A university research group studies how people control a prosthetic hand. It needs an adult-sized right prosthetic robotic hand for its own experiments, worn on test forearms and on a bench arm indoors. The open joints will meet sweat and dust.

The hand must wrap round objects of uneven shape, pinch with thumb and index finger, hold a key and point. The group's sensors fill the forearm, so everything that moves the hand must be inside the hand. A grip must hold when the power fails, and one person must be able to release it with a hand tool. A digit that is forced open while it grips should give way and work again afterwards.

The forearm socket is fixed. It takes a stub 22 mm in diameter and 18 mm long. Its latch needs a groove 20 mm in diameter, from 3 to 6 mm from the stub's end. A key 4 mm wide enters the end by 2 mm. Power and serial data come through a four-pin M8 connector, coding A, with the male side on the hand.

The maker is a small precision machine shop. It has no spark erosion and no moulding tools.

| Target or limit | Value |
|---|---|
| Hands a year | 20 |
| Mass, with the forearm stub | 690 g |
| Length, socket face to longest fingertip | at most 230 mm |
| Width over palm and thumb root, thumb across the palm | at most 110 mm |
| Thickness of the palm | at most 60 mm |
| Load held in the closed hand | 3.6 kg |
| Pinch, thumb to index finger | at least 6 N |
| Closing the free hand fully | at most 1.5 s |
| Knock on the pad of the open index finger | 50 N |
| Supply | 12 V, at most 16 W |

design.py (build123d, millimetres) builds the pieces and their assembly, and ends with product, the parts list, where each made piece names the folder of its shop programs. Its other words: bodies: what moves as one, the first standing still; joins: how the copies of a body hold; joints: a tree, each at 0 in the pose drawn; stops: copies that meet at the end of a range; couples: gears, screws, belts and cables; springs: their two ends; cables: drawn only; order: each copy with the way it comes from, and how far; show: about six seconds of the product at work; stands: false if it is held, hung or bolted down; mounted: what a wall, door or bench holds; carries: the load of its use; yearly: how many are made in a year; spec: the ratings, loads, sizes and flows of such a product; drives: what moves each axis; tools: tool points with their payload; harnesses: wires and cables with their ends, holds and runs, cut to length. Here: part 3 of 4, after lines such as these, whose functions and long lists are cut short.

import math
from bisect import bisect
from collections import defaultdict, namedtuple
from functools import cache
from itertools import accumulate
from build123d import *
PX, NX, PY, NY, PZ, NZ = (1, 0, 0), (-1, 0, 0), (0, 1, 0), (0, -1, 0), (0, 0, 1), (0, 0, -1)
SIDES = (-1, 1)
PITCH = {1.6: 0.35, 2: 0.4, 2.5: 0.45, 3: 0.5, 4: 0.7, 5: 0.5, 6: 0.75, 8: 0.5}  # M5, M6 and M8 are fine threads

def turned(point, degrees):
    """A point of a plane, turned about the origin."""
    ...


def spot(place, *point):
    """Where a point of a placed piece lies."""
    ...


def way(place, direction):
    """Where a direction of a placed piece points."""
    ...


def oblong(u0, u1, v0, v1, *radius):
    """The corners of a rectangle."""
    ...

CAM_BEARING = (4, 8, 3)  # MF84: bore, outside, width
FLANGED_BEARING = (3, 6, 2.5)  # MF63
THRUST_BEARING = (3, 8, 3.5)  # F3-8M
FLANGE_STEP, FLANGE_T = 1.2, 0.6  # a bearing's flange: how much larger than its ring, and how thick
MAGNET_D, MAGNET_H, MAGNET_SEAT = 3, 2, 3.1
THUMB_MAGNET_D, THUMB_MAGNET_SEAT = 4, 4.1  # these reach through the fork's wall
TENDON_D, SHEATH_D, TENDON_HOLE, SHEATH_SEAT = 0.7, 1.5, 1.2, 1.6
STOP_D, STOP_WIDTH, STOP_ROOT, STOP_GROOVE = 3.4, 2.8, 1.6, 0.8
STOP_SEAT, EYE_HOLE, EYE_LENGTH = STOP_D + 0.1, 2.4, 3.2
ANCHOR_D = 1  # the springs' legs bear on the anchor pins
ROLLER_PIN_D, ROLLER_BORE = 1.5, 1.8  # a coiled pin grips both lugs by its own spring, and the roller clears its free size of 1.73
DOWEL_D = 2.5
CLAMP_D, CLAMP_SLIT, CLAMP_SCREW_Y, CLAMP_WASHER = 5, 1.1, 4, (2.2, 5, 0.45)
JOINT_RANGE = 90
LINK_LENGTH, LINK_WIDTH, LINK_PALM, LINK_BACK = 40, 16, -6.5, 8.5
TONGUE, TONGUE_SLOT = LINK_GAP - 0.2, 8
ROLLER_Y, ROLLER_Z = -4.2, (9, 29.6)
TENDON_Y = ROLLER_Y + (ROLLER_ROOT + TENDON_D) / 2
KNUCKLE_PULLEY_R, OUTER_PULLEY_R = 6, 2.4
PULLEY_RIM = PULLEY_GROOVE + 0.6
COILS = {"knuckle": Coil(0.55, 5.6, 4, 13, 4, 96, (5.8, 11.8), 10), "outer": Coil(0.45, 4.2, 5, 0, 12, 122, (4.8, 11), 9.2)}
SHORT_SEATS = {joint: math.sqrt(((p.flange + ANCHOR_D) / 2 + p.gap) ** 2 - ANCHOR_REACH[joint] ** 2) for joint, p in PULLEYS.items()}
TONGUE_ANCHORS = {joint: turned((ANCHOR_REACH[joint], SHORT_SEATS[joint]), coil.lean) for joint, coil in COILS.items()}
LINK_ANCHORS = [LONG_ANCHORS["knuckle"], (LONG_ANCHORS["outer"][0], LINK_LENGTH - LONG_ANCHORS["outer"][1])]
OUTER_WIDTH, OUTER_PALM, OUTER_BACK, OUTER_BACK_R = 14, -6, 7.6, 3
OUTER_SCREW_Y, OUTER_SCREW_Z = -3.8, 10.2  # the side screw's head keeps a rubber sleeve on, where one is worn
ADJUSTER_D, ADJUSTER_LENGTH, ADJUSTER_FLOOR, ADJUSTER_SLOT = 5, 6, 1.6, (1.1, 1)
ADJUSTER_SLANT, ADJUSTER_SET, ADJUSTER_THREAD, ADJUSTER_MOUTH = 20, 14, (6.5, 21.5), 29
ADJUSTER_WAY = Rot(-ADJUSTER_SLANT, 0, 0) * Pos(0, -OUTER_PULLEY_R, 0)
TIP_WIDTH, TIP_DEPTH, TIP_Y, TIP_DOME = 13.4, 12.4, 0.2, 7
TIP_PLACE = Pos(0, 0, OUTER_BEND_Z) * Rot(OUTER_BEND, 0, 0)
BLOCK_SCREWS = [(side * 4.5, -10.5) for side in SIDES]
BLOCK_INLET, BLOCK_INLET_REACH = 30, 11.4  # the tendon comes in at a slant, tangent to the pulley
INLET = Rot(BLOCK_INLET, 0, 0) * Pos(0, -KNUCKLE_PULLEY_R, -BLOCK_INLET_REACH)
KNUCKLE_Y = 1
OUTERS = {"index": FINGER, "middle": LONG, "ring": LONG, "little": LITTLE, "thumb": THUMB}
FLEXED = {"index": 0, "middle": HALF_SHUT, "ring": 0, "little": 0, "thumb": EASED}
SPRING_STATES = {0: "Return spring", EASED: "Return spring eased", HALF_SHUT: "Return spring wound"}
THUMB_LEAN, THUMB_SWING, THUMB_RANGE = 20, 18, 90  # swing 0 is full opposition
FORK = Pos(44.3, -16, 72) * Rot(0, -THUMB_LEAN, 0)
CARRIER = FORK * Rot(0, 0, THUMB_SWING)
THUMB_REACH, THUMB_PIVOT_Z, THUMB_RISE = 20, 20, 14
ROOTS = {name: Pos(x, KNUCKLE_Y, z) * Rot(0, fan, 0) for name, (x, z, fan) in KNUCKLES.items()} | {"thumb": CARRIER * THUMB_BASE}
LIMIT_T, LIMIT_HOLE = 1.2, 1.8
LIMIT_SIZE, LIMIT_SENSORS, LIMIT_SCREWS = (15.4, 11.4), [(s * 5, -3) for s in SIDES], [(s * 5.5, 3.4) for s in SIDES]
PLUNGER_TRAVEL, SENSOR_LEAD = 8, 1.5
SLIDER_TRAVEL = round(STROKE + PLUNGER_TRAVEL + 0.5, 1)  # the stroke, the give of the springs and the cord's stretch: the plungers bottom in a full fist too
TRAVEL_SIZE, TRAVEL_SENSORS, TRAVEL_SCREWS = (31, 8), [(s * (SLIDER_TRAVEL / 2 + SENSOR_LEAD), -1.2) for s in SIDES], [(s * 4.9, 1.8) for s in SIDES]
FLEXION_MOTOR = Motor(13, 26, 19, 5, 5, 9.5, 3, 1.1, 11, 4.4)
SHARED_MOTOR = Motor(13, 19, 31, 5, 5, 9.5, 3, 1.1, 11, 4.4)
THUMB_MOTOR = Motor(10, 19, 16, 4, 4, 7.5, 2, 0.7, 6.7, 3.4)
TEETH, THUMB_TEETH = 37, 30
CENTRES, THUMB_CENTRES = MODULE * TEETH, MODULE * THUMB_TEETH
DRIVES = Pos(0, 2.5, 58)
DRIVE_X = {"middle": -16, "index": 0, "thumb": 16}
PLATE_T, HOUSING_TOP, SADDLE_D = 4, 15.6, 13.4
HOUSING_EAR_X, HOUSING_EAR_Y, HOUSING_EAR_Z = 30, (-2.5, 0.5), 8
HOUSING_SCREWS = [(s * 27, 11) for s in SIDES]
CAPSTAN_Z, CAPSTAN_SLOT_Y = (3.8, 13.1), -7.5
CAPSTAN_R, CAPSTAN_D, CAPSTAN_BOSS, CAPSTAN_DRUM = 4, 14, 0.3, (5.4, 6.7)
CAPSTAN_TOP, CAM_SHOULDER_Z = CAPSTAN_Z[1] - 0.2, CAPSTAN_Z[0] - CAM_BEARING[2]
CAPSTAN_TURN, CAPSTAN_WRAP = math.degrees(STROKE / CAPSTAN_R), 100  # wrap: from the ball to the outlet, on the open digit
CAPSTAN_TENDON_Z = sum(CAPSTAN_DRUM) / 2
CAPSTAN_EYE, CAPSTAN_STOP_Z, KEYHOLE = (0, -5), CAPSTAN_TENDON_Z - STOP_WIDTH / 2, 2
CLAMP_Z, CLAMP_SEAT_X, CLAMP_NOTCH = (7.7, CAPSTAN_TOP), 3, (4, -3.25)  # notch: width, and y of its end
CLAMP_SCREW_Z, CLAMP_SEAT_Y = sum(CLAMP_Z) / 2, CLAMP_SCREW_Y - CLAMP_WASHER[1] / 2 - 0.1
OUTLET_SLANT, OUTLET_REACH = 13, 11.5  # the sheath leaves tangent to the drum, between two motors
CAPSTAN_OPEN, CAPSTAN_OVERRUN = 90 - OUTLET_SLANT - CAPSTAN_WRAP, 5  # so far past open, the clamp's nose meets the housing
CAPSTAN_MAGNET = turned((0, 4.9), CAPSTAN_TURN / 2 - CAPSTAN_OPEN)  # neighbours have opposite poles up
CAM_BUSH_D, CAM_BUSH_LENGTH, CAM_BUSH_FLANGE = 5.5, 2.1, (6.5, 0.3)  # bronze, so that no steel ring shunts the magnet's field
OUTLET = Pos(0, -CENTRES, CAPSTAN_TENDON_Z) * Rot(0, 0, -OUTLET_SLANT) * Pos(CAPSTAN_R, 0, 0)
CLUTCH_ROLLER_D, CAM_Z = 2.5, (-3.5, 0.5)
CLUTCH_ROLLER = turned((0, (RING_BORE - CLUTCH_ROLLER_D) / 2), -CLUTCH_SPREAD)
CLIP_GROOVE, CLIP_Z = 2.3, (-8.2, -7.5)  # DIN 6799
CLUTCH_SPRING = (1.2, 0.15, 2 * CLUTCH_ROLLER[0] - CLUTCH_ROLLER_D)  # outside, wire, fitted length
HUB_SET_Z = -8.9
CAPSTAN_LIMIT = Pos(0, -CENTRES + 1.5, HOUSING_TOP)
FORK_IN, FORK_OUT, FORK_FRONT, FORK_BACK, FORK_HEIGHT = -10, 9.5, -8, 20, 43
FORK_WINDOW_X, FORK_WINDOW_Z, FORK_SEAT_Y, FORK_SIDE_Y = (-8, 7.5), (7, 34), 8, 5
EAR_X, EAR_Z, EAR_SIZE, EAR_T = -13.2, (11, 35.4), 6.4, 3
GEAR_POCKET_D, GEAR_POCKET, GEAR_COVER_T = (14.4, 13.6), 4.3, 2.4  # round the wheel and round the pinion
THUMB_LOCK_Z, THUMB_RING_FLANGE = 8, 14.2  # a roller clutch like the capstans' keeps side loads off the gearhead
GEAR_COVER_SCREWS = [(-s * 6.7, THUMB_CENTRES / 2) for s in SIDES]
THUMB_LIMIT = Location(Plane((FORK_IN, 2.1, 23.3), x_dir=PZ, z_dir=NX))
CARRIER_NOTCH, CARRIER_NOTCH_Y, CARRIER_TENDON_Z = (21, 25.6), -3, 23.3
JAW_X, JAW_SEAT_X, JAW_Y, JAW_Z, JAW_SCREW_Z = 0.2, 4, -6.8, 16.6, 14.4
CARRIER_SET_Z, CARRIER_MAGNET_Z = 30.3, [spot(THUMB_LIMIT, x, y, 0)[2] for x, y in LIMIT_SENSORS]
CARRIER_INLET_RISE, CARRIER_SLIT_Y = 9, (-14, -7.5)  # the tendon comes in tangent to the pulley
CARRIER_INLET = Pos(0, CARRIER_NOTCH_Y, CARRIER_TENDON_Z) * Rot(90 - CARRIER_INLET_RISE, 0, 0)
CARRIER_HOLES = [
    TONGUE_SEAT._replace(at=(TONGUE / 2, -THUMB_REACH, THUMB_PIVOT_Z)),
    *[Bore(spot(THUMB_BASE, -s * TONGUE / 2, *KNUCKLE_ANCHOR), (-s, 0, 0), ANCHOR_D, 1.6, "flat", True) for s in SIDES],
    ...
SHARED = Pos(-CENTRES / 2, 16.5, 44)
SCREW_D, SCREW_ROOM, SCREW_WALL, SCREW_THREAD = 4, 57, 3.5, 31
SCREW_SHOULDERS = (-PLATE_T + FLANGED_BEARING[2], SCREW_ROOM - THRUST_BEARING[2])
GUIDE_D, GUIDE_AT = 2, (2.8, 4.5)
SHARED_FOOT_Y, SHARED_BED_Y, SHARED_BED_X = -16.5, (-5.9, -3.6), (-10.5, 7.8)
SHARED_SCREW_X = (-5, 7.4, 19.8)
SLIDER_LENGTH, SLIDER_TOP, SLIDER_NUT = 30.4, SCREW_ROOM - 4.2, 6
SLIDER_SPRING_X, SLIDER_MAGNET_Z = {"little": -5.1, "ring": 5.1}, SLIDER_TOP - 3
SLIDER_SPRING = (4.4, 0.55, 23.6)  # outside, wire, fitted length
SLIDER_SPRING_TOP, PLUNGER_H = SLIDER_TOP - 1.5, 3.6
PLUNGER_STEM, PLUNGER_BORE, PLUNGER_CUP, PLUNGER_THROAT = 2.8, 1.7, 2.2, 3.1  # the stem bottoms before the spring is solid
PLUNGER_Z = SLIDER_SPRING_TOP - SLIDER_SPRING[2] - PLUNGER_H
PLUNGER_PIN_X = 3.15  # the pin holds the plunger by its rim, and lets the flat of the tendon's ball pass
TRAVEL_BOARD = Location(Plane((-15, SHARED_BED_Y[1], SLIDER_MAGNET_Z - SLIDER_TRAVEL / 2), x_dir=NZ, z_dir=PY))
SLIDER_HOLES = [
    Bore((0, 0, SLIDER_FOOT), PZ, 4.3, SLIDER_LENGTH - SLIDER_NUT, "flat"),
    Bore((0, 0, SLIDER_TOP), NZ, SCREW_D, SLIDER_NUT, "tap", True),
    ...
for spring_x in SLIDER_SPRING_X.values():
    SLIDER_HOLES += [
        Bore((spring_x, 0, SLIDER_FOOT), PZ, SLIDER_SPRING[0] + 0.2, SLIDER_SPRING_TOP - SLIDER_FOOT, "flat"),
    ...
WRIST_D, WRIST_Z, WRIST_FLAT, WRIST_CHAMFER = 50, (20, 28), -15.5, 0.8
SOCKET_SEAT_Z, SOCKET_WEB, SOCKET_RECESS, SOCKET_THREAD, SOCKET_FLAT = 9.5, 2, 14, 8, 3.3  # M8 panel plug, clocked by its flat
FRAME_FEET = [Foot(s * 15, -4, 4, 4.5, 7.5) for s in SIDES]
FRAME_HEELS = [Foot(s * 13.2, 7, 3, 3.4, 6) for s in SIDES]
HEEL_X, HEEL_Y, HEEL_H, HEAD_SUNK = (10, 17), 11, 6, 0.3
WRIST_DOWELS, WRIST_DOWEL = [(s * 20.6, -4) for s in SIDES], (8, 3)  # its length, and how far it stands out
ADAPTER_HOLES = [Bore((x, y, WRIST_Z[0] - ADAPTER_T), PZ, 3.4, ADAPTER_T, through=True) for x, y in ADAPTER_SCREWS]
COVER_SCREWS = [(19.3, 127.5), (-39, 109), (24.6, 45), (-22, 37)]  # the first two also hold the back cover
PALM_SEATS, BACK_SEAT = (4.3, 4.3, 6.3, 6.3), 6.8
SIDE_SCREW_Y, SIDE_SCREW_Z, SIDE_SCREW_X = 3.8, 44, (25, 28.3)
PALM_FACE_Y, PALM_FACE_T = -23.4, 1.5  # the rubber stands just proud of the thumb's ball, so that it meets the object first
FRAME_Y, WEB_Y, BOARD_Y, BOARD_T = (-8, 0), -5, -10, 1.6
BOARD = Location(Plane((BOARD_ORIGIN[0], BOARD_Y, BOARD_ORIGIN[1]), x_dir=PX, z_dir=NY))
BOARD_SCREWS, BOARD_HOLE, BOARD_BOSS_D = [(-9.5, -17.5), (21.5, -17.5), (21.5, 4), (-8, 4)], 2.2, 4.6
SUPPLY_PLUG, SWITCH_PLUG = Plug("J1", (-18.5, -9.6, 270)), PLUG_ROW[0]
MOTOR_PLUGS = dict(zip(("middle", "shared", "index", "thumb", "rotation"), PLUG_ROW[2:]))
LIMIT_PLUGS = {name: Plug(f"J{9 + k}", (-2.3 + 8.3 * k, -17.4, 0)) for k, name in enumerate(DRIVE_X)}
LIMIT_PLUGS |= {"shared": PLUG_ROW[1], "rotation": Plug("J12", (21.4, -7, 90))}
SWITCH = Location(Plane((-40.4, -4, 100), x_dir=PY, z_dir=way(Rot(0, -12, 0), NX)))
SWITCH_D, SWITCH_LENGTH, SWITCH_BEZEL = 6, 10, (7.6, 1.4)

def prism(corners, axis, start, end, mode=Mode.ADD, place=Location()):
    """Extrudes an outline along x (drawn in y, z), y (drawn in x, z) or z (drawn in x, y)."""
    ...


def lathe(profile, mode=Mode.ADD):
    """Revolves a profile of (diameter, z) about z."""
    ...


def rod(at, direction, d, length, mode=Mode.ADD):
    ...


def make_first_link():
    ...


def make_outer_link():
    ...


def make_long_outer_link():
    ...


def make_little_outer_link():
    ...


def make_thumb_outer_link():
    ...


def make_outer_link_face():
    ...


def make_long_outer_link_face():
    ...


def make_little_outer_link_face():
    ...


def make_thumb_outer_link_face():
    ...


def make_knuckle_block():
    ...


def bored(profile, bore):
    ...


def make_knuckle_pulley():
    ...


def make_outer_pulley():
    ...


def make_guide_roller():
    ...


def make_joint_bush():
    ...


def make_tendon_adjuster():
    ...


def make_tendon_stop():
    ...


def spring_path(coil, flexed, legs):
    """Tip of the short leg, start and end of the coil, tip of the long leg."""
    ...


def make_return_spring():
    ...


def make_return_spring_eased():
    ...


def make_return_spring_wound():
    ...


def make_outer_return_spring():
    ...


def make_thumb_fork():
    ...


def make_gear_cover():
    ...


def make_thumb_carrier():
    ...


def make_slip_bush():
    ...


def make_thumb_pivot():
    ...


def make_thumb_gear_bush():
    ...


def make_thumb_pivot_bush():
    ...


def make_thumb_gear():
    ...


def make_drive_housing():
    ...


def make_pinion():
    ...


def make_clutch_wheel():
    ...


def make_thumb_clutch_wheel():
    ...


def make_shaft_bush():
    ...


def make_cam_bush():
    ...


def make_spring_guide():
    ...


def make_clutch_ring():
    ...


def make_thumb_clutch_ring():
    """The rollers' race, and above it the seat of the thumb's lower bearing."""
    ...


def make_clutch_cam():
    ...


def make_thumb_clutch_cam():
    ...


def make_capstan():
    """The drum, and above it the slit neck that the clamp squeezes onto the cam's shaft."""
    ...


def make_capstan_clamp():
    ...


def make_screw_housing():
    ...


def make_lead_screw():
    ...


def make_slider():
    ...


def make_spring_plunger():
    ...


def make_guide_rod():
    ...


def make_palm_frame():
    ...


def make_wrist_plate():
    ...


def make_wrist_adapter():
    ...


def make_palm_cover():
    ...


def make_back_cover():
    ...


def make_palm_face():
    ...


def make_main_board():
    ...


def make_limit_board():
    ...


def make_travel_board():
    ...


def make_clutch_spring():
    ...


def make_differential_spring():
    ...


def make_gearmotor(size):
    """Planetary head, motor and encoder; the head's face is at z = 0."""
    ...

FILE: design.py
@cache
def make_motor_shaft(size):
    with BuildPart() as shaft:
        lathe([(0, -size.reach), (size.shaft - 0.42, -size.reach), (size.shaft - 0.02, 0.2 - size.reach), (size.shaft - 0.02, 2.9), (0, 2.9)])
        prism(oblong(-3, -size.flat, -3, 3), "z", -size.reach, -size.plain, Mode.SUBTRACT)
    return shaft.part


@cache
def make_inner_ring(size):
    return bored([(size[0] + 0.9, 0), (size[0] + 0.9, size[2])], size[0])


@cache
def make_outer_ring(size):
    bore, d, width = size
    return bored([(d + FLANGE_STEP, 0), (d + FLANGE_STEP, FLANGE_T), (d, FLANGE_T), (d, width)], bore + 1)


@cache
def make_thrust_shaft_ring():
    """With the balls and their cage."""
    bore, d, width = THRUST_BEARING
    return bored([(d - 0.2, 0), (d - 0.2, width - 1)], bore)


@cache
def make_thrust_housing_ring():
    bore, d, width = THRUST_BEARING
    return bored([(d, width - 1), (d, width)], bore + 0.2)


@cache
def make_pin(d, length, bore=0):
    """A dowel, spring pin, needle or magnet, from z = 0 up."""
    return bored([(0.8 * d, 0), (d, 0.1 * d), (d, length - 0.1 * d), (0.8 * d, length)], bore)


@cache
def make_conical_washer():
    """As it lies under its screw, nearly flat."""
    bore, d, height = CLAMP_WASHER
    return bored([(d, 0), (d, height)], bore)


@cache
def make_screw(standard, d, length):
    tip = [(0, -length), (0.76 * d, -length), (d, 0.12 * d - length)]
    if standard == "ISO4762":
        (head, key), top = {1.6: (3, 1.5), 2: (3.8, 1.5), 2.5: (4.5, 2), 3: (5.5, 2.5), 4: (7, 3)}[d], d
        profile = [(d, 0), (head, 0), (head, 0.9 * d), (0.92 * head, d)]
    elif standard == "ISO10642":
        key, top, profile = 1.3, 0, [(d, -0.62 * d), (2.24 * d, 0)]
    elif standard == "ISO7380":
        key, top, profile = 2, 1.65, [(d, 0), (5.7, 0), (5.7, 0.25), (5.2, 0.66), (4, 1.25), (2.5, 1.65)]
    else:
        key, top, profile = {2: 0.9, 2.5: 1.3}[d], 0, [(d, 0)]
    with BuildPart() as screw:
        lathe([*tip, *profile, (0, top)])
        with BuildSketch(Plane.XY.offset(top)):
            RegularPolygon(key / 2, 6, major_radius=False)
        extrude(amount=-0.5 * d, mode=Mode.SUBTRACT)
    return screw.part


@cache
def make_clip():
    with BuildPart() as clip:
        with BuildSketch():
            Circle(3)
            Circle(CLIP_GROOVE / 2, mode=Mode.SUBTRACT)
            Rectangle(4, 1.94, align=(Align.MIN, Align.CENTER), mode=Mode.SUBTRACT)
        extrude(amount=0.6)
    return clip.part


@cache
def make_switch():
    return bored([(SWITCH_D, -SWITCH_LENGTH), (SWITCH_D, 0), (SWITCH_BEZEL[0], 0), (SWITCH_BEZEL[0], 1), (6.8, SWITCH_BEZEL[1]), (5.1, SWITCH_BEZEL[1]), (5.1, -1)], 0)


@cache
def make_switch_button():
    return bored([(5, -1), (5, 1.5), (4, 1.8)], 0)


SOCKET_PINS = [(-1.7, -0.5), (-1.075, 1.45), (1.7, -0.5), (1.075, 1.45)]  # M8 male face, coding A, IEC 61076-2-104: pins 1 to 4
SOCKET_TAIL, SOCKET_CUP, SOCKET_NOSE, SOCKET_BORE, SOCKET_PIN_D = 6, 3, 9, 5.6, 1
SOCKET_FLANGE, SOCKET_NUT = (11, 2), (10, 2.5)


@cache
def make_socket_shell():
    (flange, thick), d = SOCKET_FLANGE, SOCKET_THREAD
    with BuildPart() as shell:
        add(bored([(d, -SOCKET_TAIL), (d, 0), (flange, 0), (flange, thick), (d, thick), (d, SOCKET_NOSE - 0.5), (d - 1, SOCKET_NOSE)], SOCKET_BORE))
        prism(oblong(-d, -SOCKET_FLAT, -d, d), "z", -SOCKET_TAIL, 0, Mode.SUBTRACT)
    return shell.part


@cache
def make_socket_nut():
    with BuildPart() as nut:
        with BuildSketch():
            RegularPolygon(SOCKET_NUT[0] / 2, 6, major_radius=False)
            Circle(SOCKET_THREAD / 2, mode=Mode.SUBTRACT)
        extrude(amount=SOCKET_NUT[1])
    return nut.part


@cache
def make_socket_insert():
    with BuildPart() as insert:
        rod((0, 0, -SOCKET_TAIL), PZ, SOCKET_BORE, SOCKET_TAIL + SOCKET_FLANGE[1])
        with Locations(*SOCKET_PINS):
            Hole(SOCKET_PIN_D / 2)
    return insert.part


@cache
def make_socket_contacts():
    with BuildPart() as contacts:
        for x, y in SOCKET_PINS:
            rod((x, y, SOCKET_NOSE - 1), NZ, SOCKET_PIN_D, SOCKET_NOSE - 1 + SOCKET_TAIL + SOCKET_CUP)
    return contacts.part


# ======== Where each copy sits, what it moves with, and in which order it goes in

PLACES, BODIES = defaultdict(list), defaultdict(list, palm=[])
JOINS, JOINTS, COUPLES, STOPS, SPRINGS, CABLES, DRIVEN, ORDER = ([] for _ in range(8))
FLIP = Rot(180, 0, 0)
SCREWS = {  # all go in with threadlocker; those of the covers only finger-tight
    "Cap screw M1.6x4": ("ISO4762", 1.6, 4),
    "Cap screw M1.6x5": ("ISO4762", 1.6, 5),
    "Cap screw M1.6x3": ("ISO4762", 1.6, 3),
    "Cap screw M1.6x8": ("ISO4762", 1.6, 8),
    "Cap screw M2x5": ("ISO4762", 2, 5),
    "Cap screw M2x6": ("ISO4762", 2, 6),
    "Cap screw M2x8": ("ISO4762", 2, 8),
    "Cap screw M2x12": ("ISO4762", 2, 12),
    "Cap screw M2.5x6": ("ISO4762", 2.5, 6),
    "Cap screw M2.5x8": ("ISO4762", 2.5, 8),
    "Cap screw M2.5x10": ("ISO4762", 2.5, 10),
    "Cap screw M3x8": ("ISO4762", 3, 8),
    "Cap screw M3x10": ("ISO4762", 3, 10),
    "Cap screw M4x10": ("ISO4762", 4, 10),
    "Countersunk screw M2x6": ("ISO10642", 2, 6),
    "Button screw M3x8": ("ISO7380", 3, 8),
    "Set screw M2x3": ("ISO4026", 2, 3),
    "Set screw M2.5x3": ("ISO4026", 2.5, 3),
}


def put(piece, place, body="palm"):
    """Places one more copy of a piece, and gives its name."""
    PLACES[piece].append(place)
    BODIES[body].append(f"{piece}-{len(PLACES[piece])}")
    return BODIES[body][-1]


def aimed(at, direction):
    """A place whose z points that way."""
    return Location(Plane(at, z_dir=direction))


def step(copies, place, direction, travel):
    return {"put": copies if isinstance(copies, list) else [copies], "from": way(place, direction), "travel": travel}


def group(name, steps):
    ORDER.append({"group": name, "steps": steps})
    return "@" + name


def hinge(name, on, moves, place, axis, *limits):
    JOINTS.append({"name": name, "type": "hinge", "on": on, "moves": moves, "at": spot(place, 0, 0, 0), "axis": way(place, axis)})
    if limits:
        JOINTS[-1]["range"] = limits


def bearing(kind, place, seat, seat_body, shaft, shaft_body):
    """Both rings of a ball bearing, set against its flange with retaining compound."""
    rings = [put(f"{kind} outer ring", place, seat_body), put(f"{kind} inner ring", place, shaft_body)]
    JOINS.append([rings[0], seat, "glue"])
    JOINS.append([rings[1], shaft, "glue"])
    return rings


def via(body, place, point, direction):
    return [body, spot(place, *point), way(place, Vector(direction).normalized())]


def gearmotor(kind, size, place, rotor, angle, screw, grip):
    """A gearmotor's case and shaft, and the two screws that hold it to its plate."""
    unit = [put(f"{kind} gearmotor", place), put(f"{kind} gearmotor shaft", place * Rot(0, 0, angle), rotor)]
    return unit, [put(screw, place * aimed((s * size.screws / 2, 0, -grip), NZ)) for s in SIDES]


def pinion(place, body):
    """A pinion and the set screw that bears on its shaft's flat."""
    return put("Pinion", place, body), put("Set screw M2.5x3", place * aimed((-FLEXION_MOTOR.flat - 3, 0, HUB_SET_Z), NX), body)


def clutch(name, at, body, clip_side):
    """Rollers, springs in their guides and circlip round a cam; the clip comes from the +y of clip_side."""
    rollers = [put("Clutch roller", at * Pos(sx * CLUTCH_ROLLER[0], sy * CLUTCH_ROLLER[1], CAM_Z[0]), body) for sx in SIDES for sy in SIDES]
    steps = [step(rollers, at, NZ, 12)]
    for side, place in (("first", at), ("second", at * Rot(0, 0, 180))):
        guide = put("Spring guide", place, body)
        spring = put("Clutch spring", place * aimed((-CLUTCH_SPRING[2] / 2, CLUTCH_ROLLER[1], sum(CAM_Z) / 2), PX), body)
        steps.append(step(group(f"{name} {side} guide", [{"put": [guide]}, step(spring, place, NY, 4)]), at, NZ, 12))
    return steps, put("Circlip", clip_side * Pos(0, 0, CLIP_Z[0] + 0.05) * Rot(0, 0, -90), body)


def clamp_screw(place, body):
    """The steps that put a slip clamp's washer and screw on a seat that faces +x."""
    washer, screw = (put(piece, place * aimed((x, 0, 0), PX), body) for piece, x in (("Conical washer", 0), ("Cap screw M2x8", CLAMP_WASHER[2])))
    return [step(washer, place, PX, 8), step(screw, place, PX, 12)]


def sensor_board(piece, place, screws, screw):
    return put(piece, place), [put(screw, place * Pos(x, y, LIMIT_T)) for x, y in screws]


HERE = Location()
STOP_RISE = math.sqrt(STOP_D**2 - EYE_HOLE**2) / 2  # of a ball over its seat
DRIVE_ENDS, TIP_ENDS, RIGGING = {}, {}, []
COPY = {}

# ---- Frame and capstan drives
COPY["frame"] = put("Palm frame", HERE)
housing = put("Drive housing", DRIVES)
steps = [{"put": [housing]}]
MOTORS, CAPSTANS = {}, {}

for name in ("index", "middle", "thumb"):
    unit, shaft, rotor = DRIVES * Pos(DRIVE_X[name], 0, 0), f"{name} capstan", f"{name} motor"
    wound = FLEXED[name] * KNUCKLE_PULLEY_R / CAPSTAN_R
    angle = 90 + CAPSTAN_TURN / 2 - wound
    axis = unit * Pos(0, -CENTRES, 0)
    at, pinion_angle = axis * Rot(0, 0, angle), -90 + wound - (180 + CAPSTAN_TURN / 2) % (360 / TEETH)
    drum_at = axis * Rot(0, 0, CAPSTAN_OPEN - wound)
    cam, wheel = (put(piece, at, shaft) for piece in ("Clutch cam", "Clutch wheel"))
    capstan, clamp = (put(piece, drum_at, shaft) for piece in ("Capstan", "Capstan clamp"))
    ring = put("Clutch ring", axis)
    lower = bearing("Cam bearing", axis * Pos(0, 0, CAM_SHOULDER_Z), housing, "palm", cam, shaft)
    upper = put("Cam bush", axis * Pos(0, 0, CAPSTAN_Z[1] + CAM_BUSH_LENGTH) * FLIP)
    bush = put("Shaft bush", unit * Pos(0, 0, -PLATE_T))
    magnet = put("Magnet", drum_at * aimed((*CAPSTAN_MAGNET, CAPSTAN_TOP), NZ), shaft)
    DRIVE_ENDS[name] = drum_at * Pos(*CAPSTAN_EYE, CAPSTAN_TENDON_Z)
    stop = put("Tendon stop", DRIVE_ENDS[name], shaft)
    RIGGING.append({"put": [stop], "path": [(0, 0, STOP_D), way(drum_at, (0, -4.5, 0)), (0, -8, 0)]})
    filling, clip = clutch(name, at, shaft, at)
    motor, motor_screws = gearmotor("Flexion", FLEXION_MOTOR, unit, rotor, pinion_angle, "Cap screw M1.6x5", PLATE_T - 1.8)
    gear, gear_screw = pinion(unit * Rot(0, 0, pinion_angle), rotor)
    COPY[f"{name} limits"], board_screws = sensor_board("Limit board", unit * CAPSTAN_LIMIT, LIMIT_SCREWS, "Cap screw M1.6x3")
    MOTORS[name], CAPSTANS[name] = motor, (capstan, drum_at, CAPSTAN_WRAP + wound)
    JOINS += [[ring, housing, "press"], [magnet, clamp, "glue"], [bush, housing, "glue"], [upper, housing, "glue"]]
    JOINS += [[clamp, capstan, "clamp"], [capstan, cam, "clamp"]]
    hinge(shaft, "palm", shaft, axis * Pos(0, 0, CAPSTAN_Z[0]), PZ)
    hinge(rotor, "palm", rotor, unit, PZ)
    drum = [{"put": [capstan]}, step(clamp, at, PZ, 8), step(magnet, at, PZ, 5)]
    drum = group(f"{name} drum", drum + clamp_screw(drum_at * Pos(CLAMP_SEAT_X, CLAMP_SCREW_Y, CLAMP_SCREW_Z), shaft))
    steps += [step(bush, unit, NZ, 12), step(lower, at, NZ, 12), step(upper, at, PZ, 6), step(ring, at, NZ, 8), step(drum, unit, NY, 20), step(cam, at, NZ, 22)]
    steps += [*filling, step(wheel, at, NZ, 12), step(clip, at, PY, 6)]
    steps += [step(COPY[f"{name} limits"], unit, PZ, 10), step(board_screws, unit, PZ, 8), step(motor, unit, PZ, 30), step(motor_screws, unit, NZ, 14)]
    steps += [step(gear, unit, NZ, 10), step(gear_screw, unit * Rot(0, 0, pinion_angle), NX, 6)]
ORDER += [{"put": [COPY["frame"]]}]
capstan_drives = group("capstan drives", steps)
screws = [put("Cap screw M2.5x8", DRIVES * aimed((x, HOUSING_EAR_Y[1], z), PY)) for x, z in HOUSING_SCREWS]
ORDER += [step(capstan_drives, HERE, PY, 35), step(screws, HERE, PY, 15)]

# ---- Screw drive
screw_housing, lead_screw = put("Screw housing", SHARED), put("Lead screw", SHARED * Rot(0, 0, 180 + 9 * 360 / TEETH), "lead screw")
motor_at, pinion_angle = SHARED * Pos(CENTRES, 0, 0), 180 + 9 * 360 / TEETH
slider, guide = put("Slider", SHARED, "slider"), put("Guide rod", SHARED * Pos(*GUIDE_AT, 0))
lower = bearing("Flanged bearing", SHARED * Pos(0, 0, -PLATE_T), screw_housing, "palm", lead_screw, "lead screw")
upper = bearing("Flanged bearing", SHARED * Pos(0, 0, SCREW_ROOM + SCREW_WALL + FLANGE_T) * FLIP, screw_housing, "palm", lead_screw, "lead screw")
thrust = [put(f"Thrust bearing {ring} ring", SHARED * Pos(0, 0, SCREW_SHOULDERS[1]), body) for ring, body in (("housing", "palm"), ("shaft", "lead screw"))]
MOTORS["shared"], motor_screws = gearmotor("Shared", SHARED_MOTOR, motor_at, "shared motor", pinion_angle, "Cap screw M1.6x5", PLATE_T - 1.8)
gear, gear_screw = pinion(motor_at * Rot(0, 0, pinion_angle), "shared motor")
wheel, wheel_screw = pinion(SHARED * Rot(0, 0, pinion_angle), "lead screw")
magnet = put("Magnet", SHARED * aimed(SLIDER_HOLES[4].at, PX), "slider")
bores = [SHARED * Pos(x, 0, PLUNGER_Z) for x in SLIDER_SPRING_X.values()]
springs = [put("Differential spring", at * Pos(0, 0, PLUNGER_H), "slider") for at in bores]
plungers = [put("Spring plunger", at, f"{name} plunger") for name, at in zip(SLIDER_SPRING_X, bores)]
pins = [put("Spring pin 1x6", SHARED * aimed((s * PLUNGER_PIN_X, -3, PLUNGER_Z - ANCHOR_D / 2), PY), "slider") for s in SIDES]
COPY["shared limits"], board_screws = sensor_board("Travel board", SHARED * TRAVEL_BOARD, TRAVEL_SCREWS, "Cap screw M1.6x3")
JOINS += [[thrust[0], screw_housing, "glue"], [thrust[1], lead_screw, "glue"]]
JOINS += [[guide, screw_housing, "glue"], [magnet, slider, "glue"], *[[pin, slider, "press"] for pin in pins]]
hinge("lead screw", "palm", "lead screw", SHARED, PZ)
hinge("shared motor", "palm", "shared motor", motor_at, PZ)
JOINTS.append({"name": "slider", "type": "slide", "on": "palm", "moves": "slider", "at": spot(SHARED, *GUIDE_AT, SLIDER_TOP - 7), "axis": NZ, "range": [0, SLIDER_TRAVEL]})
for name, at, spring, plunger, pin in zip(SLIDER_SPRING_X, bores, springs, plungers, pins):
    body = f"{name} plunger"
    DRIVE_ENDS[name] = at * Location(Plane((0, 0, PLUNGER_CUP - STOP_RISE), x_dir=NY, z_dir=PX))
    RIGGING.append({"put": [put("Tendon stop", DRIVE_ENDS[name], body)], "path": [(0, 0, -7), (math.copysign(0.8, SLIDER_SPRING_X[name]), 0, 0), (0, 15, 0)]})
    JOINTS.append({"name": body, "type": "slide", "on": "slider", "moves": body, "at": spot(at, 0, 0, 0), "axis": PZ, "range": [0, PLUNGER_TRAVEL]})
    STOPS += [{"joint": body, "at": 0, "between": [plunger, pin]}, {"joint": body, "at": PLUNGER_TRAVEL, "between": [plunger, slider]}]
    SPRINGS.append({"copy": spring, "from": [body, spot(at, 0, 0, PLUNGER_H)], "to": ["slider", spot(at, 0, 0, PLUNGER_H + SLIDER_SPRING[2])]})
SHARED_COUPLES = [
    {"follows": "lead screw", "drive": "slider", "ratio": 360 / PITCH[SCREW_D], "between": [lead_screw, slider]},
    {"follows": "shared motor", "drive": "lead screw", "ratio": -1, "between": [gear, wheel]},
]
steps = [{"put": [slider]}, step(magnet, HERE, NX, 5), step(springs, HERE, NZ, 32), step(plungers, HERE, NZ, 24)]
sprung_slider = group("sprung slider", [*steps, step(pins, HERE, NY, 10)])
steps = [{"put": [screw_housing]}, step(upper, HERE, PZ, 6), step(thrust, HERE, PY, 15), step(COPY["shared limits"], HERE, PY, 15)]
steps += [step(board_screws, HERE, PY, 10), step(sprung_slider, HERE, PY, 15), step(guide, HERE, PZ, 65), step(lead_screw, HERE, NZ, 65)]
steps += [step(lower, HERE, NZ, 12), step(MOTORS["shared"], HERE, PZ, 70), step(motor_screws, HERE, NZ, 14), step(wheel, HERE, NZ, 10)]
steps += [step(gear, HERE, NZ, 10), step([gear_screw, wheel_screw], Rot(0, 0, pinion_angle), NX, 6)]
screw_drive = group("screw drive", steps)
screws = [put("Cap screw M2x12", SHARED * aimed((x, SHARED_FOOT_Y + FRAME_Y[0], -PLATE_T / 2), NY)) for x in SHARED_SCREW_X]
ORDER += [step(screw_drive, HERE, PY, 30), step(screws, HERE, NY, 20)]

# ---- Digits
fork, carrier = put("Thumb fork", FORK), put("Thumb carrier", CARRIER, "thumb carrier")
LINKS, DIGITS, PADS = {}, {}, []
for name, root in ROOTS.items():
    base_body = "thumb carrier" if name == "thumb" else "palm"
    first_body, outer_body, flexed = f"{name} first link", f"{name} outer link", {"knuckle": FLEXED[name], "outer": 0}
    first_at = root * Rot(FLEXED[name], 0, 0)
    upper_at = first_at * Pos(0, 0, LINK_LENGTH)
    outer_at = upper_at * Rot(OUTERS[name].rest, 0, 0)
    LINKS[name] = first_at, outer_at
    base = carrier if name == "thumb" else put("Knuckle block", root)
    first, outer = put("First link", first_at, first_body), put(OUTERS[name].piece, outer_at, outer_body)
    pad = spot(outer_at * TIP_PLACE, 0, OUTER_PALM, OUTERS[name].tip - TIP_DOME)
    PADS.append({"on": outer, "at": pad, "payload_kg": 0.12 if name in SLIDER_SPRING_X else 0.3})
    rollers = [put("Guide roller", first_at * aimed((0, ROLLER_Y, z), PX), first_body) for z in ROLLER_Z]
    roller_pins = [put("Roller pin", first_at * aimed((-7, ROLLER_Y, z), PX), first_body) for z in ROLLER_Z]
    anchors = [put("Spring pin 1x14", first_at * aimed((-7, y, z), PX), first_body) for y, z in LINK_ANCHORS]
    adjuster_at = outer_at * ADJUSTER_WAY * Pos(0, 0, ADJUSTER_SET)
    TIP_ENDS[name] = adjuster_at * Location(Plane((0, 0, ADJUSTER_FLOOR + STOP_RISE), x_dir=PY, z_dir=PX))
    adjuster, stop = put("Tendon adjuster", adjuster_at, outer_body), put("Tendon stop", TIP_ENDS[name], outer_body)
    RIGGING.insert(0, step(group(f"{name} tendon end", [{"put": [adjuster]}, step(stop, adjuster_at, PZ, 8)]), adjuster_at, PZ, 18))
    side_screw = put("Cap screw M1.6x8", outer_at * aimed((TONGUE / 2, OUTER_SCREW_Y, OUTER_SCREW_Z), PX), outer_body)
    face = put(f"{OUTERS[name].piece} face", outer_at * TIP_PLACE, outer_body)
    JOINS.append([face, outer, "glue"])
    tongues, pins = [], []
    for joint, at, tongue, body, pin_length in (("knuckle", root, base, base_body, 16), ("outer", upper_at * Rot(0, 180, 0), outer, outer_body, 14)):
        pin = put(f"{joint.title()} pin", at * aimed((-pin_length / 2, 0, 0), PX), first_body)
        pulley = put(f"{joint.title()} pulley", at * aimed((0, 0, 0), PX), first_body)
        coil, (y, z) = COILS[joint], TONGUE_ANCHORS[joint]
        anchor = put("Spring pin 1x10", at * aimed((-TONGUE / 2, y, -z), PX), body)
        sprung, steps = [{"put": [pulley]}], [{"put": [tongue]}]
        path = spring_path(coil, flexed[joint], (SHORT_SEATS[joint], coil.seat))
        for s in SIDES:
            spring_at = at * Pos(s * (TONGUE_SLOT + PULLEY_RIM) / 4 - path[2][0] / 2, 0, 0) * Rot(-coil.lean, 0, 0)
            spring = put(SPRING_STATES[FLEXED[name]] if joint == "knuckle" else "Outer return spring", spring_at, body)
            SPRINGS.append({"copy": spring, "from": [body, spot(spring_at, *path[0])], "to": [first_body, spot(spring_at, *path[3])]})
            sprung.append(step(spring, at, (s, 0, 0), 6))
            bush = put("Joint bush", at * aimed((s * TONGUE_SLOT / 2, 0, 0), (s, 0, 0)), body)
            JOINS.append([bush, tongue, "glue"])
            steps.append({"put": [bush], "path": [way(at, (-s * 3, 0, 0)), way(at, (0, 0, 12))]})
        if joint == "outer":
            steps.append(step(side_screw, outer_at, PX, 8))
            steps.append(step(face, outer_at * TIP_PLACE, NY, 5))
        sprung = group(f"{name} {joint} pulley", sprung)
        steps += [step(sprung, outer_at if joint == "outer" else root, PY, 20), step(anchor, at, PX, 16)]
        tongues.append(group(f"{name} {joint} tongue", steps))
        pins.append(pin)
        JOINS.append([anchor, tongue, "press"])
        STOPS.append({"joint": f"{name} {joint}", "at": -flexed[joint], "between": [first, tongue]})
    JOINS += [[pin, first, "press"] for pin in anchors + pins + roller_pins]
    steps = [{"put": [first]}, step(rollers, first_at, NY, 10), step(roller_pins, first_at, PX, 20)]
    steps += [step(tongues[0], first_at, NZ, 25), step(tongues[1], first_at, PZ, 25), step(pins + anchors, first_at, PX, 22)]
    DIGITS[name] = group(name, steps)
    hinge(f"{name} knuckle", base_body, first_body, root, PX, -flexed["knuckle"], JOINT_RANGE - flexed["knuckle"])
    hinge(f"{name} outer", first_body, outer_body, upper_at, PX, -flexed["outer"], JOINT_RANGE - flexed["outer"])
    if name != "thumb":
        STOPS.append({"joint": f"{name} knuckle", "at": JOINT_RANGE - FLEXED[name], "between": [first, COPY["frame"]]})
        screws = [put("Countersunk screw M2x6", root * aimed((x, FRAME_Y[0] - KNUCKLE_Y, z), NY)) for x, z in BLOCK_SCREWS]
        ORDER += [step(DIGITS[name], root, PY, 70), step(screws, root, NY, 10)]

# ---- Thumb rotation
lock, cam_angle = FORK * Pos(0, 0, THUMB_LOCK_Z), THUMB_SWING - 90
cam, wheel = (put(piece, lock * Rot(0, 0, cam_angle), "thumb carrier") for piece in ("Thumb clutch cam", "Thumb clutch wheel"))
ring, thumb_pivot = put("Thumb clutch ring", lock), put("Thumb pivot", CARRIER, "thumb carrier")
filling, clip = clutch("rotation", lock * Rot(0, 0, cam_angle), "thumb carrier", lock)
bush = put("Thumb gear bush", FORK * Pos(0, THUMB_CENTRES, GEAR_POCKET))
lower = bearing("Cam bearing", lock * Pos(0, 0, CAM_SHOULDER_Z), ring, "palm", cam, "thumb carrier")
upper = put("Thumb pivot bush", FORK * Pos(0, 0, FORK_HEIGHT) * FLIP)
motor_at, pinion_angle = FORK * Pos(0, THUMB_CENTRES, FORK_WINDOW_Z[0]), 180 / THUMB_TEETH - cam_angle
MOTORS["rotation"], motor_screws = gearmotor("Rotation", THUMB_MOTOR, motor_at, "rotation motor", pinion_angle, "Cap screw M1.6x4", 1.4)
gear = put("Thumb gear", FORK * Pos(0, THUMB_CENTRES, 0) * Rot(0, 0, pinion_angle), "rotation motor")
set_screw = put("Set screw M2x3", CARRIER * aimed((FLANGED_BEARING[0] / 2 + 3, 0, CARRIER_SET_Z), PX), "thumb carrier")
slip_bush = put("Slip bush", CARRIER, "thumb carrier")
magnets = [put("Thumb magnet", CARRIER * aimed(hole.at, hole.way), "thumb carrier") for hole in CARRIER_HOLES if hole.d == THUMB_MAGNET_SEAT]
gear_cover = put("Gear cover", FORK * Pos(0, 0, -GEAR_COVER_T))
cover_screws = [put(screw, FORK * aimed((*at, -GEAR_COVER_T), NZ)) for screw, at in zip(("Cap screw M2x6", "Countersunk screw M2x6"), GEAR_COVER_SCREWS)]
COPY["rotation limits"], board_screws = sensor_board("Limit board", FORK * THUMB_LIMIT, LIMIT_SCREWS, "Cap screw M1.6x3")
JOINS += [[ring, fork, "press"], [bush, fork, "glue"], [upper, fork, "glue"], [gear, MOTORS["rotation"][1], "glue"], *[[copy, carrier, "glue"] for copy in magnets]]
JOINS += [[carrier, slip_bush, "clamp"], [slip_bush, cam, "clamp"]]
hinge("thumb rotation", "palm", "thumb carrier", FORK * Pos(0, 0, THUMB_PIVOT_Z), PZ, -THUMB_SWING, THUMB_RANGE - THUMB_SWING)
JOINTS.insert(0, JOINTS.pop())
hinge("rotation motor", "palm", "rotation motor", motor_at, PZ)
COUPLES.append({"follows": "rotation motor", "drive": "thumb rotation", "ratio": -1, "between": [gear, wheel]})
thumb = group("thumb with magnets", [{"put": [DIGITS["thumb"]]}, step(magnets[0], CARRIER, PY, 5), step(magnets[1], CARRIER, NX, 5), step(slip_bush, CARRIER, NZ, 12)])
race = group("thumb race", [{"put": [ring]}, step(lower, FORK, NZ, 10)])
steps = [{"put": [fork]}, step(race, FORK, NZ, 14), step(bush, FORK, NZ, 8), step(upper, FORK, PZ, 6), step(thumb, FORK, NY, 25), step(cam, FORK, NZ, 25)]
steps += [step(thumb_pivot, FORK, PZ, 20), step(set_screw, CARRIER, PX, 10)]
steps += [*clamp_screw(CARRIER * Pos(JAW_SEAT_X, -CLAMP_SCREW_Y, JAW_SCREW_Z), "thumb carrier"), *filling]
steps += [step(wheel, FORK, NZ, 12), {"put": [clip], "path": [way(FORK, (0, 6, 0)), way(FORK, (0, 0, -5))]}]
steps += [step(MOTORS["rotation"], FORK, PZ, 50), step(motor_screws, FORK, NZ, 12)]
steps += [step(gear, FORK, NZ, 6), step(gear_cover, FORK, NZ, 5), step(cover_screws, FORK, NZ, 8)]
thumb_unit = group("thumb unit", [*steps, step(COPY["rotation limits"], FORK, NX, 10), step(board_screws, FORK, NX, 8)])
screws = [put("Cap screw M2.5x6", FORK * aimed((EAR_X, FORK_SEAT_Y - EAR_T, z), NY)) for z in EAR_Z]
ORDER += [step(thumb_unit, HERE, NY, 35), step(screws, HERE, NY, 20), *RIGGING]

# ---- Main board, switch, wrist and covers
COPY["board"] = put("Main board", BOARD)
screws = [put("Cap screw M2x5", BOARD * Pos(x, y, BOARD_T)) for x, y in BOARD_SCREWS]
switch = [put("Motor switch", SWITCH), put("Motor switch button", SWITCH)]
ORDER += [step(switch, SWITCH, PZ, 15), step(COPY["board"], HERE, NY, 10), step(screws, HERE, NY, 10)]
SOCKET = Pos(0, 0, SOCKET_SEAT_Z) * FLIP
wrist_plate, adapter = put("Wrist plate", HERE), put("Wrist adapter", HERE)
socket = [put(f"Socket {part}", SOCKET) for part in ("shell", "insert", "contacts")]
JOINS += [[socket[1], socket[0], "press"], [socket[2], socket[1], "press"]]
dowels = [put("Wrist dowel", Pos(x, y, WRIST_Z[1] + WRIST_DOWEL[1]) * FLIP) for x, y in WRIST_DOWELS]
JOINS += [[dowel, wrist_plate, "press"] for dowel in dowels]
dowelled = group("dowelled plate", [{"put": [wrist_plate]}, step(dowels, HERE, PZ, 8)])
screws = [put(f"Cap screw M{foot.d}x10", aimed((foot.x, foot.y, WRIST_Z[0] + foot.d + HEAD_SUNK), NZ)) for foot in FRAME_FEET + FRAME_HEELS]
ORDER += [step(dowelled, HERE, NZ, 10), step(screws, HERE, NZ, 16)]
socket_nut = put("Socket nut", Pos(0, 0, SOCKET_SEAT_Z + SOCKET_WEB))
wrist = group("wrist", [{"put": [adapter]}, step(socket, HERE, NZ, 22), step(socket_nut, HERE, PZ, 14)])
screws = [put("Cap screw M3x8", aimed(hole.at, NZ)) for hole in ADAPTER_HOLES]
ORDER += [step(wrist, HERE, NZ, 10), step(screws, HERE, NZ, 12)]
back_cover, palm_cover = put("Back cover", HERE), put("Palm cover", HERE)
palm_face = put("Palm face", Location(Plane.XZ.offset(-PALM_FACE_Y)))
JOINS.append([palm_face, palm_cover, "glue"])
screws = [put("Cap screw M2.5x10", aimed((x, BACK_SEAT, z), PY)) for x, z in COVER_SCREWS[:2]]
side_screw = put("Button screw M3x8", aimed((SIDE_SCREW_X[1], SIDE_SCREW_Y, SIDE_SCREW_Z), PX))
ORDER += [step(back_cover, HERE, PY, 35), step(screws, HERE, PY, 25), step(side_screw, HERE, PX, 12)]
screws = [put(f"Cap screw M2.5x{round(seat + 3.7)}", aimed((x, FRAME_Y[0] - seat, z), NY)) for (x, z), seat in zip(COVER_SCREWS, PALM_SEATS)]
ORDER += [{"put": [palm_cover], "path": [[0, -20, 0], [-100, 0, 0]]}, step(screws, HERE, NY, 20), step(palm_face, HERE, NY, 5)]

# ---- Tendons, each in a coiled sheath from its drive to the root of its digit
SHEATH_WAYS = {
    "index": [((7.3, 2.5, 65), (1, 5, 3)), ((8.8, 7.8, 75), (1, 1, 6)), ((12.5, 9.8, 88), (2, 0.6, 5)), ((21, 10.5, 103), (3, -0.5, 4))],
    "middle": [((-8.7, 2.5, 65), (1, 5, 3)), ((-7.6, 7.8, 75), (0.5, 1, 6)), ((-4.5, 9.6, 95), (1.3, 0.2, 5)), ((1.5, 9.7, 111), (2.5, -0.6, 5))],
    "thumb": [((24.3, 4.5, 64.5), (0.2, 2, 1)), ((25, 8.5, 73), PZ), ((25, 5, 84), (0, -1, 1))],
    "ring": [((-7, 13, 113.5), (-2, -1.7, 3))],
    "little": [((-20, 13.5, 110.5), (-3, -1.4, 1.4)), ((-32, 6.5, 115.5), (-2, -2, 2.2))],
}


def round_pulley(body, place, r, *angles):
    """Points of the tendon's turn round a pulley, in degrees from the palm side toward the tip."""
    return [via(body, place * Rot(-a, 0, 0), (TENDON_D * (a / 360 - 0.5), -r, 0), PZ) for a in angles]


def round_stop(body, place, *angles):
    """Points of an eye in the groove of its ball."""
    return [via(body, place * Rot(0, 0, a), ((STOP_ROOT + TENDON_D) / 2, 0, 0), PY) for a in angles]


def eye(body, place):
    """A spliced eye whose throat lies toward -y of its ball."""
    lean = math.degrees(math.asin((STOP_ROOT + TENDON_D) / 2 / EYE_LENGTH))
    out, back = (via(body, place, (0, -EYE_LENGTH, 0), turned((0, s, 0), -s * lean)) for s in (1, -1))
    return [out, *round_stop(body, place, -lean, 35, 90, 145, 180 + lean), back]


for name, root in ROOTS.items():
    base_body, first_body = "thumb carrier" if name == "thumb" else "palm", f"{name} first link"
    first_at, outer_at = LINKS[name]
    if name in CAPSTANS:
        (_, at, wrap), shaft, outlet = CAPSTANS[name], f"{name} capstan", DRIVES * Pos(DRIVE_X[name], 0, 0) * OUTLET
        start = [via(shaft, at * Rot(0, 0, a), (0, -CAPSTAN_R, CAPSTAN_TENDON_Z), NX) for a in (60, 25)]
        start += round_stop(shaft, DRIVE_ENDS[name], *range(90, 331, 60))
        start += [via(shaft, at * Rot(0, 0, a), (0, -CAPSTAN_R, CAPSTAN_TENDON_Z), PX) for a in range(60, int(wrap) - 20, 45)]
        start.append(via("palm", outlet, (0, 0, 0), PY))
        seat = via("palm", outlet, (0, OUTLET_REACH - 1.9, 0), PY)
    else:
        start = [*eye(f"{name} plunger", DRIVE_ENDS[name]), via(f"{name} plunger", DRIVE_ENDS[name], (0, -EYE_LENGTH - 2, 0), NY)]
        start.append(via("slider", SHARED, (SLIDER_SPRING_X[name], 0, SLIDER_TOP), PZ))
        seat = via("palm", SHARED, (SLIDER_SPRING_X[name], 0, SCREW_ROOM + SCREW_WALL - 1.8), PZ)
    if name == "thumb":
        inlet = [via("palm", FORK, (-8, 9, CARRIER_TENDON_Z), (1, -0.8, 0)), via(base_body, CARRIER * CARRIER_INLET, (0, 0, 0), PZ)]
        inlet.append(via(base_body, CARRIER * CARRIER_INLET, (0, 0, 2.4), PZ))
        meets = THUMB_RISE - CARRIER_INLET_RISE
    else:
        inlet = [via("palm", root * INLET, (0, 0, z), PZ) for z in (-1, 3)]
        meets = -BLOCK_INLET
    sheath = [seat, *[via("palm", HERE, *point) for point in SHEATH_WAYS[name]], *inlet]
    finger = round_pulley(base_body, root, KNUCKLE_PULLEY_R, meets, *range(45, 271, 45)) + round_pulley(first_body, first_at, KNUCKLE_PULLEY_R, 365, 388)
    finger += [via(first_body, first_at, (0, TENDON_Y, z), PZ) for z in ROLLER_Z]
    finger += round_pulley(first_body, first_at * Pos(0, 0, LINK_LENGTH), OUTER_PULLEY_R, *range(0, 241, 60))
    finger += round_pulley(f"{name} outer link", outer_at, OUTER_PULLEY_R, 360 + ADJUSTER_SLANT)
    finger += [via(f"{name} outer link", TIP_ENDS[name], (0, -EYE_LENGTH - 2, 0), PY), *eye(f"{name} outer link", TIP_ENDS[name])]
    CABLES += [{"d": TENDON_D, "finish": "light grey cord", "through": start + sheath + finger}, {"d": SHEATH_D, "finish": "stainless steel", "through": sheath}]

# ---- The drive trains, from each knuckle back to its motor
# A tendon is a differential, so no fixed ratio ties an outer joint to its knuckle: the springs share the stroke out (see bent).
# The couples carry the knuckle's share of that stroke, 9.4 of 13.2
for name, (capstan, *_) in CAPSTANS.items():
    wheel, gear = capstan.replace("Capstan", "Clutch wheel"), capstan.replace("Capstan", "Pinion")
    COUPLES.append({"follows": f"{name} capstan", "drive": f"{name} knuckle", "ratio": -KNUCKLE_PULLEY_R / CAPSTAN_R, "cable": True})
    COUPLES.append({"follows": f"{name} motor", "drive": f"{name} capstan", "ratio": -1, "between": [gear, wheel]})
COUPLES += [  # either finger may lag behind the slider by its plunger's travel
    {"follows": "slider", "drive": "ring knuckle", "ratio": math.radians(KNUCKLE_PULLEY_R), "cable": True},
    {"follows": "little knuckle", "drive": "slider", "ratio": 1 / math.radians(KNUCKLE_PULLEY_R), "cable": True},
    *SHARED_COUPLES,
]

# A gearhead's 0.3 N m (0.45 at its current limit), less 10% in gears, bush and clutch and 16% in the sheath, pulls 57 N (85 N).
# The screw, in PTFE grease, takes 0.47 N mm a newton at most: 55 N (110 N), or 48 N (97 N) on both tendons behind their sheaths.
# At the limits the pads of the straight digits press with 7.3 N (thumb), 6.9, 6.6, 3.6 and 4.5 N (little finger).
# The force is read from the motor's current as the grip closes, not by a gauge in the tip
# The brakes are the roller clutches and the self-locking screw
CAPSTAN_PULL, SCREW_PULL = (57, 85), (48, 97)
DRIVEN.append({"joint": "thumb rotation", "by": MOTORS["rotation"], "rated": 0.09, "peak": 0.18, "speed": 90, "brake": True})
for name, motor, speed in (("thumb", "thumb", 104), ("index", "index", 104), ("middle", "middle", 104), ("ring", "shared", 112)):
    rated, peak = (pull * KNUCKLE_PULLEY_R / 1000 for pull in (CAPSTAN_PULL if motor in CAPSTANS else SCREW_PULL))
    DRIVEN.append({"joint": f"{name} knuckle", "by": MOTORS[motor], "rated": rated, "peak": peak, "speed": speed, "brake": True})


# ======== Wiring


def main_socket(plug):
    return {"board": COPY["board"], "ref": plug.ref, "keyed": "numbered sleeve"}


def leads(copy, place, point, out):
    return {"on": copy, "by": "lead", "at": spot(place, *point), "out": way(place, out), "row": way(place, PX), "pitch": 0.8}


def harness(name, after, device, plug, run, wires, **more):
    """Wires from pin 1, 2 and so on of a device to the same pins of a socket on the main board."""
    wires = [[net, f"device.{pin}", f"board.{pin}", *wire] for pin, (net, *wire) in enumerate(wires, 1)]
    return {"name": name, "after": after, "ends": {"device": device, "board": main_socket(plug)}, "runs": [["device", *run, "board"]], "wires": wires, **more}


MOTOR_TAILS = {name: (DRIVES * Pos(x, 0, 0), (0, 3, sum(FLEXION_MOTOR[1:4])), PZ) for name, x in DRIVE_X.items()}
MOTOR_TAILS["shared"] = (SHARED, (CENTRES, -2, sum(SHARED_MOTOR[1:4])), PZ)
MOTOR_TAILS["rotation"] = (FORK, (0, THUMB_CENTRES + THUMB_MOTOR.d / 2, FORK_HEIGHT + 1), PY)
MOTOR_RUNS = {  # free length, and the points that the fitter leads it through
    "middle": [20, (-17, 4, 115)],
    "shared": [50, (2, 15, 108), (-10, 8, 116)],
    "index": [20, (-3, 4, 115)],
    "thumb": [30, (11, 8, 114), (3, 4, 115)],
    "rotation": [36, (22, 7, 118), (10, 3, 118)],
}
LIMIT_RUNS = {
    "middle": [22, (-16, -13, 78.2), (-14.5, -19.5, 79.5)],
    "shared": [56, (-29, 12, 84), (-25, 8, 108)],
    "index": [22, (-1, -13, 78.2), (-3.5, -19.5, 79.5)],
    "thumb": [26, (14, -13, 78.2), (7, -19.5, 80)],
    "rotation": [22, (19, -16, 90), (13, -20, 93)],
}
HARNESSES = []
for name, plug in MOTOR_PLUGS.items():
    net, amps = name.upper(), {"rotation": 0.1, "shared": 0.6}.get(name, 0.25)
    wires = [(f"{net}_M1", "AWG30 PTFE red", amps), (f"{net}_M2", "AWG30 PTFE black", amps), ("+3V3", "AWG30 PTFE orange", 0.01)]
    wires += [("GND", "AWG30 PTFE brown", 0.01), (f"{net}_A", "AWG30 PTFE yellow"), (f"{net}_B", "AWG30 PTFE green")]
    HARNESSES.append(harness(f"{name.title()} motor leads", COPY["board"], leads(MOTORS[name][0], *MOTOR_TAILS[name]), plug, MOTOR_RUNS[name], wires))
    wires = [(f"OPEN>{net}_OPEN", "AWG32 PTFE white"), ("+3V3", "AWG32 PTFE orange", 0.01), ("GND", "AWG32 PTFE brown", 0.01), (f"SHUT>{net}_SHUT", "AWG32 PTFE blue")]
    pads = {"board": COPY[f"{name} limits"], "ref": "J1", "after": COPY[f"{name} limits"]} | ({"out": (-1, 0.3, 0)} if name == "shared" else {})
    HARNESSES.append(harness(f"{name.title()} limit leads", COPY["board"], pads, LIMIT_PLUGS[name], LIMIT_RUNS[name], wires))
wires = [("RUN", "AWG30 PTFE violet"), ("GND", "AWG30 PTFE brown")]
HARNESSES.append(harness("Switch leads", COPY["board"], leads(switch[0], SWITCH, (0, 0, -SWITCH_LENGTH), NZ), SWITCH_PLUG, [28, (-26.5, 1, 104), (-30, 3, 112)], wires))
cups = {str(pin): spot(SOCKET, x, y, -SOCKET_TAIL - SOCKET_CUP) for pin, (x, y) in enumerate(SOCKET_PINS, 1)}
inlet = {"on": socket[2], "by": "solder", "at": spot(SOCKET, 0, 0, -SOCKET_TAIL - SOCKET_CUP), "out": PZ, "pins": cups, "after": socket[2]}
wires = [("+12V", "AWG26 PTFE brown", 1.5), ("RX", "AWG26 PTFE white"), ("GND", "AWG26 PTFE blue", 1.5), ("TX", "AWG26 PTFE black")]  # the M8 pin order
dabs = {"wrist": ((-17, 1.3, 37), (-1, 0, 0.3)), "gears": ((-26.3, 1.3, 52), (-0.2, 0, 1))}
holds = {name: {"by": "glue", "on": COPY["frame"], "at": at, "along": along} for name, (at, along) in dabs.items()}

run = [30, (-2, 2, 29), (-7, 2, 35.5), "wrist", 20, "gears", 52, (-27.5, 8.5, 69), (-29.5, 7, 84)]
HARNESSES.append(harness("Supply and serial line", wrist, inlet, SUPPLY_PLUG, run, wires, holds=holds))


if __name__ == "__main__":

    def copies(piece, shape):
        return [place * shape for place in PLACES[piece]]

    assembly = Compound(children=[
        *copies("Palm frame", make_palm_frame()),  # Palm frame
        *copies("Palm cover", make_palm_cover()),  # Palm cover
        *copies("Back cover", make_back_cover()),  # Back cover
        *copies("Palm face", make_palm_face()),  # Palm face
        *copies("Wrist plate", make_wrist_plate()),  # Wrist plate
        *copies("Wrist adapter", make_wrist_adapter()),  # Wrist adapter
        *copies("Knuckle block", make_knuckle_block()),  # Knuckle block
        *copies("First link", make_first_link()),  # First link
        *copies("Outer link", make_outer_link()),  # Outer link
        *copies("Long outer link", make_long_outer_link()),  # Long outer link
        *copies("Little outer link", make_little_outer_link()),  # Little outer link
        *copies("Thumb outer link", make_thumb_outer_link()),  # Thumb outer link
        *copies("Outer link face", make_outer_link_face()),  # Outer link face
        *copies("Long outer link face", make_long_outer_link_face()),  # Long outer link face
        *copies("Little outer link face", make_little_outer_link_face()),  # Little outer link face
        *copies("Thumb outer link face", make_thumb_outer_link_face()),  # Thumb outer link face
        *copies("Knuckle pulley", make_knuckle_pulley()),  # Knuckle pulley
        *copies("Outer pulley", make_outer_pulley()),  # Outer pulley
        *copies("Guide roller", make_guide_roller()),  # Guide roller
        *copies("Return spring", make_return_spring()),  # Return spring
        *copies("Return spring eased", make_return_spring_eased()),  # Return spring eased
        *copies("Return spring wound", make_return_spring_wound()),  # Return spring wound
        *copies("Outer return spring", make_outer_return_spring()),  # Outer return spring
        *copies("Joint bush", make_joint_bush()),  # Joint bush
        *copies("Tendon adjuster", make_tendon_adjuster()),  # Tendon adjuster
        *copies("Thumb fork", make_thumb_fork()),  # Thumb fork
        *copies("Gear cover", make_gear_cover()),  # Gear cover
        *copies("Thumb carrier", make_thumb_carrier()),  # Thumb carrier
        *copies("Thumb clutch ring", make_thumb_clutch_ring()),  # Thumb clutch ring
        *copies("Thumb clutch wheel", make_thumb_clutch_wheel()),  # Thumb clutch wheel
        *copies("Thumb pivot", make_thumb_pivot()),  # Thumb pivot
        *copies("Thumb gear", make_thumb_gear()),  # Thumb gear
        *copies("Thumb gear bush", make_thumb_gear_bush()),  # Thumb gear bush
        *copies("Thumb pivot bush", make_thumb_pivot_bush()),  # Thumb pivot bush
        *copies("Drive housing", make_drive_housing()),  # Drive housing
        *copies("Shaft bush", make_shaft_bush()),  # Shaft bush
        *copies("Pinion", make_pinion()),  # Pinion
        *copies("Clutch wheel", make_clutch_wheel()),  # Clutch wheel
        *copies("Clutch ring", make_clutch_ring()),  # Clutch ring
        *copies("Clutch cam", make_clutch_cam()),  # Clutch cam
        *copies("Thumb clutch cam", make_thumb_clutch_cam()),  # Thumb clutch cam
        *copies("Cam bush", make_cam_bush()),  # Cam bush
        *copies("Slip bush", make_slip_bush()),  # Slip bush
        *copies("Capstan", make_capstan()),  # Capstan
        *copies("Capstan clamp", make_capstan_clamp()),  # Capstan clamp
        *copies("Spring guide", make_spring_guide()),  # Spring guide
        *copies("Clutch spring", make_clutch_spring()),  # Clutch spring
        *copies("Screw housing", make_screw_housing()),  # Screw housing
        *copies("Lead screw", make_lead_screw()),  # Lead screw
        *copies("Slider", make_slider()),  # Slider
        *copies("Guide rod", make_guide_rod()),  # Guide rod
        *copies("Spring plunger", make_spring_plunger()),  # Spring plunger
        *copies("Differential spring", make_differential_spring()),  # Differential spring
        *copies("Main board", make_main_board()),  # Main board
        *copies("Limit board", make_limit_board()),  # Limit board
        *copies("Travel board", make_travel_board()),  # Travel board
        *copies("Tendon stop", make_tendon_stop()),  # Tendon stop
        *copies("Socket shell", make_socket_shell()),  # Socket shell
        *copies("Socket nut", make_socket_nut()),  # Socket nut
        *copies("Socket insert", make_socket_insert()),  # Socket insert
        *copies("Socket contacts", make_socket_contacts()),  # Socket contacts
        *copies("Flexion gearmotor", make_gearmotor(FLEXION_MOTOR)),  # Flexion gearmotor
        *copies("Flexion gearmotor shaft", make_motor_shaft(FLEXION_MOTOR)),  # Flexion gearmotor shaft
        *copies("Shared gearmotor", make_gearmotor(SHARED_MOTOR)),  # Shared gearmotor
        *copies("Shared gearmotor shaft", make_motor_shaft(SHARED_MOTOR)),  # Shared gearmotor shaft
        *copies("Rotation gearmotor", make_gearmotor(THUMB_MOTOR)),  # Rotation gearmotor
        *copies("Rotation gearmotor shaft", make_motor_shaft(THUMB_MOTOR)),  # Rotation gearmotor shaft
        *copies("Thrust bearing housing ring", make_thrust_housing_ring()),  # Thrust bearing housing ring
        *copies("Thrust bearing shaft ring", make_thrust_shaft_ring()),  # Thrust bearing shaft ring
        *copies("Cam bearing outer ring", make_outer_ring(CAM_BEARING)),  # Cam bearing outer ring
        *copies("Cam bearing inner ring", make_inner_ring(CAM_BEARING)),  # Cam bearing inner ring
        *copies("Flanged bearing outer ring", make_outer_ring(FLANGED_BEARING)),  # Flanged bearing outer ring
        *copies("Flanged bearing inner ring", make_inner_ring(FLANGED_BEARING)),  # Flanged bearing inner ring
        *copies("Knuckle pin", make_pin(DOWEL_D, 16)),  # Knuckle pin
        *copies("Outer pin", make_pin(DOWEL_D, 14)),  # Outer pin
        *copies("Roller pin", make_pin(ROLLER_PIN_D, 14, 0.9)),  # Roller pin
        *copies("Wrist dowel", make_pin(DOWEL_D, WRIST_DOWEL[0])),  # Wrist dowel
        *copies("Conical washer", make_conical_washer()),  # Conical washer
        *copies("Spring pin 1x6", make_pin(ANCHOR_D, 6, 0.6)),  # Spring pin 1x6
        *copies("Spring pin 1x10", make_pin(ANCHOR_D, 10, 0.6)),  # Spring pin 1x10
        *copies("Spring pin 1x14", make_pin(ANCHOR_D, 14, 0.6)),  # Spring pin 1x14
        *copies("Clutch roller", make_pin(CLUTCH_ROLLER_D, 4)),  # Clutch roller
        *copies("Magnet", make_pin(MAGNET_D, MAGNET_H)),  # Magnet
        *copies("Thumb magnet", make_pin(THUMB_MAGNET_D, MAGNET_H)),  # Thumb magnet
        *copies("Circlip", make_clip()),  # Circlip
        *copies("Motor switch", make_switch()),  # Motor switch
        *copies("Motor switch button", make_switch_button()),  # Motor switch button
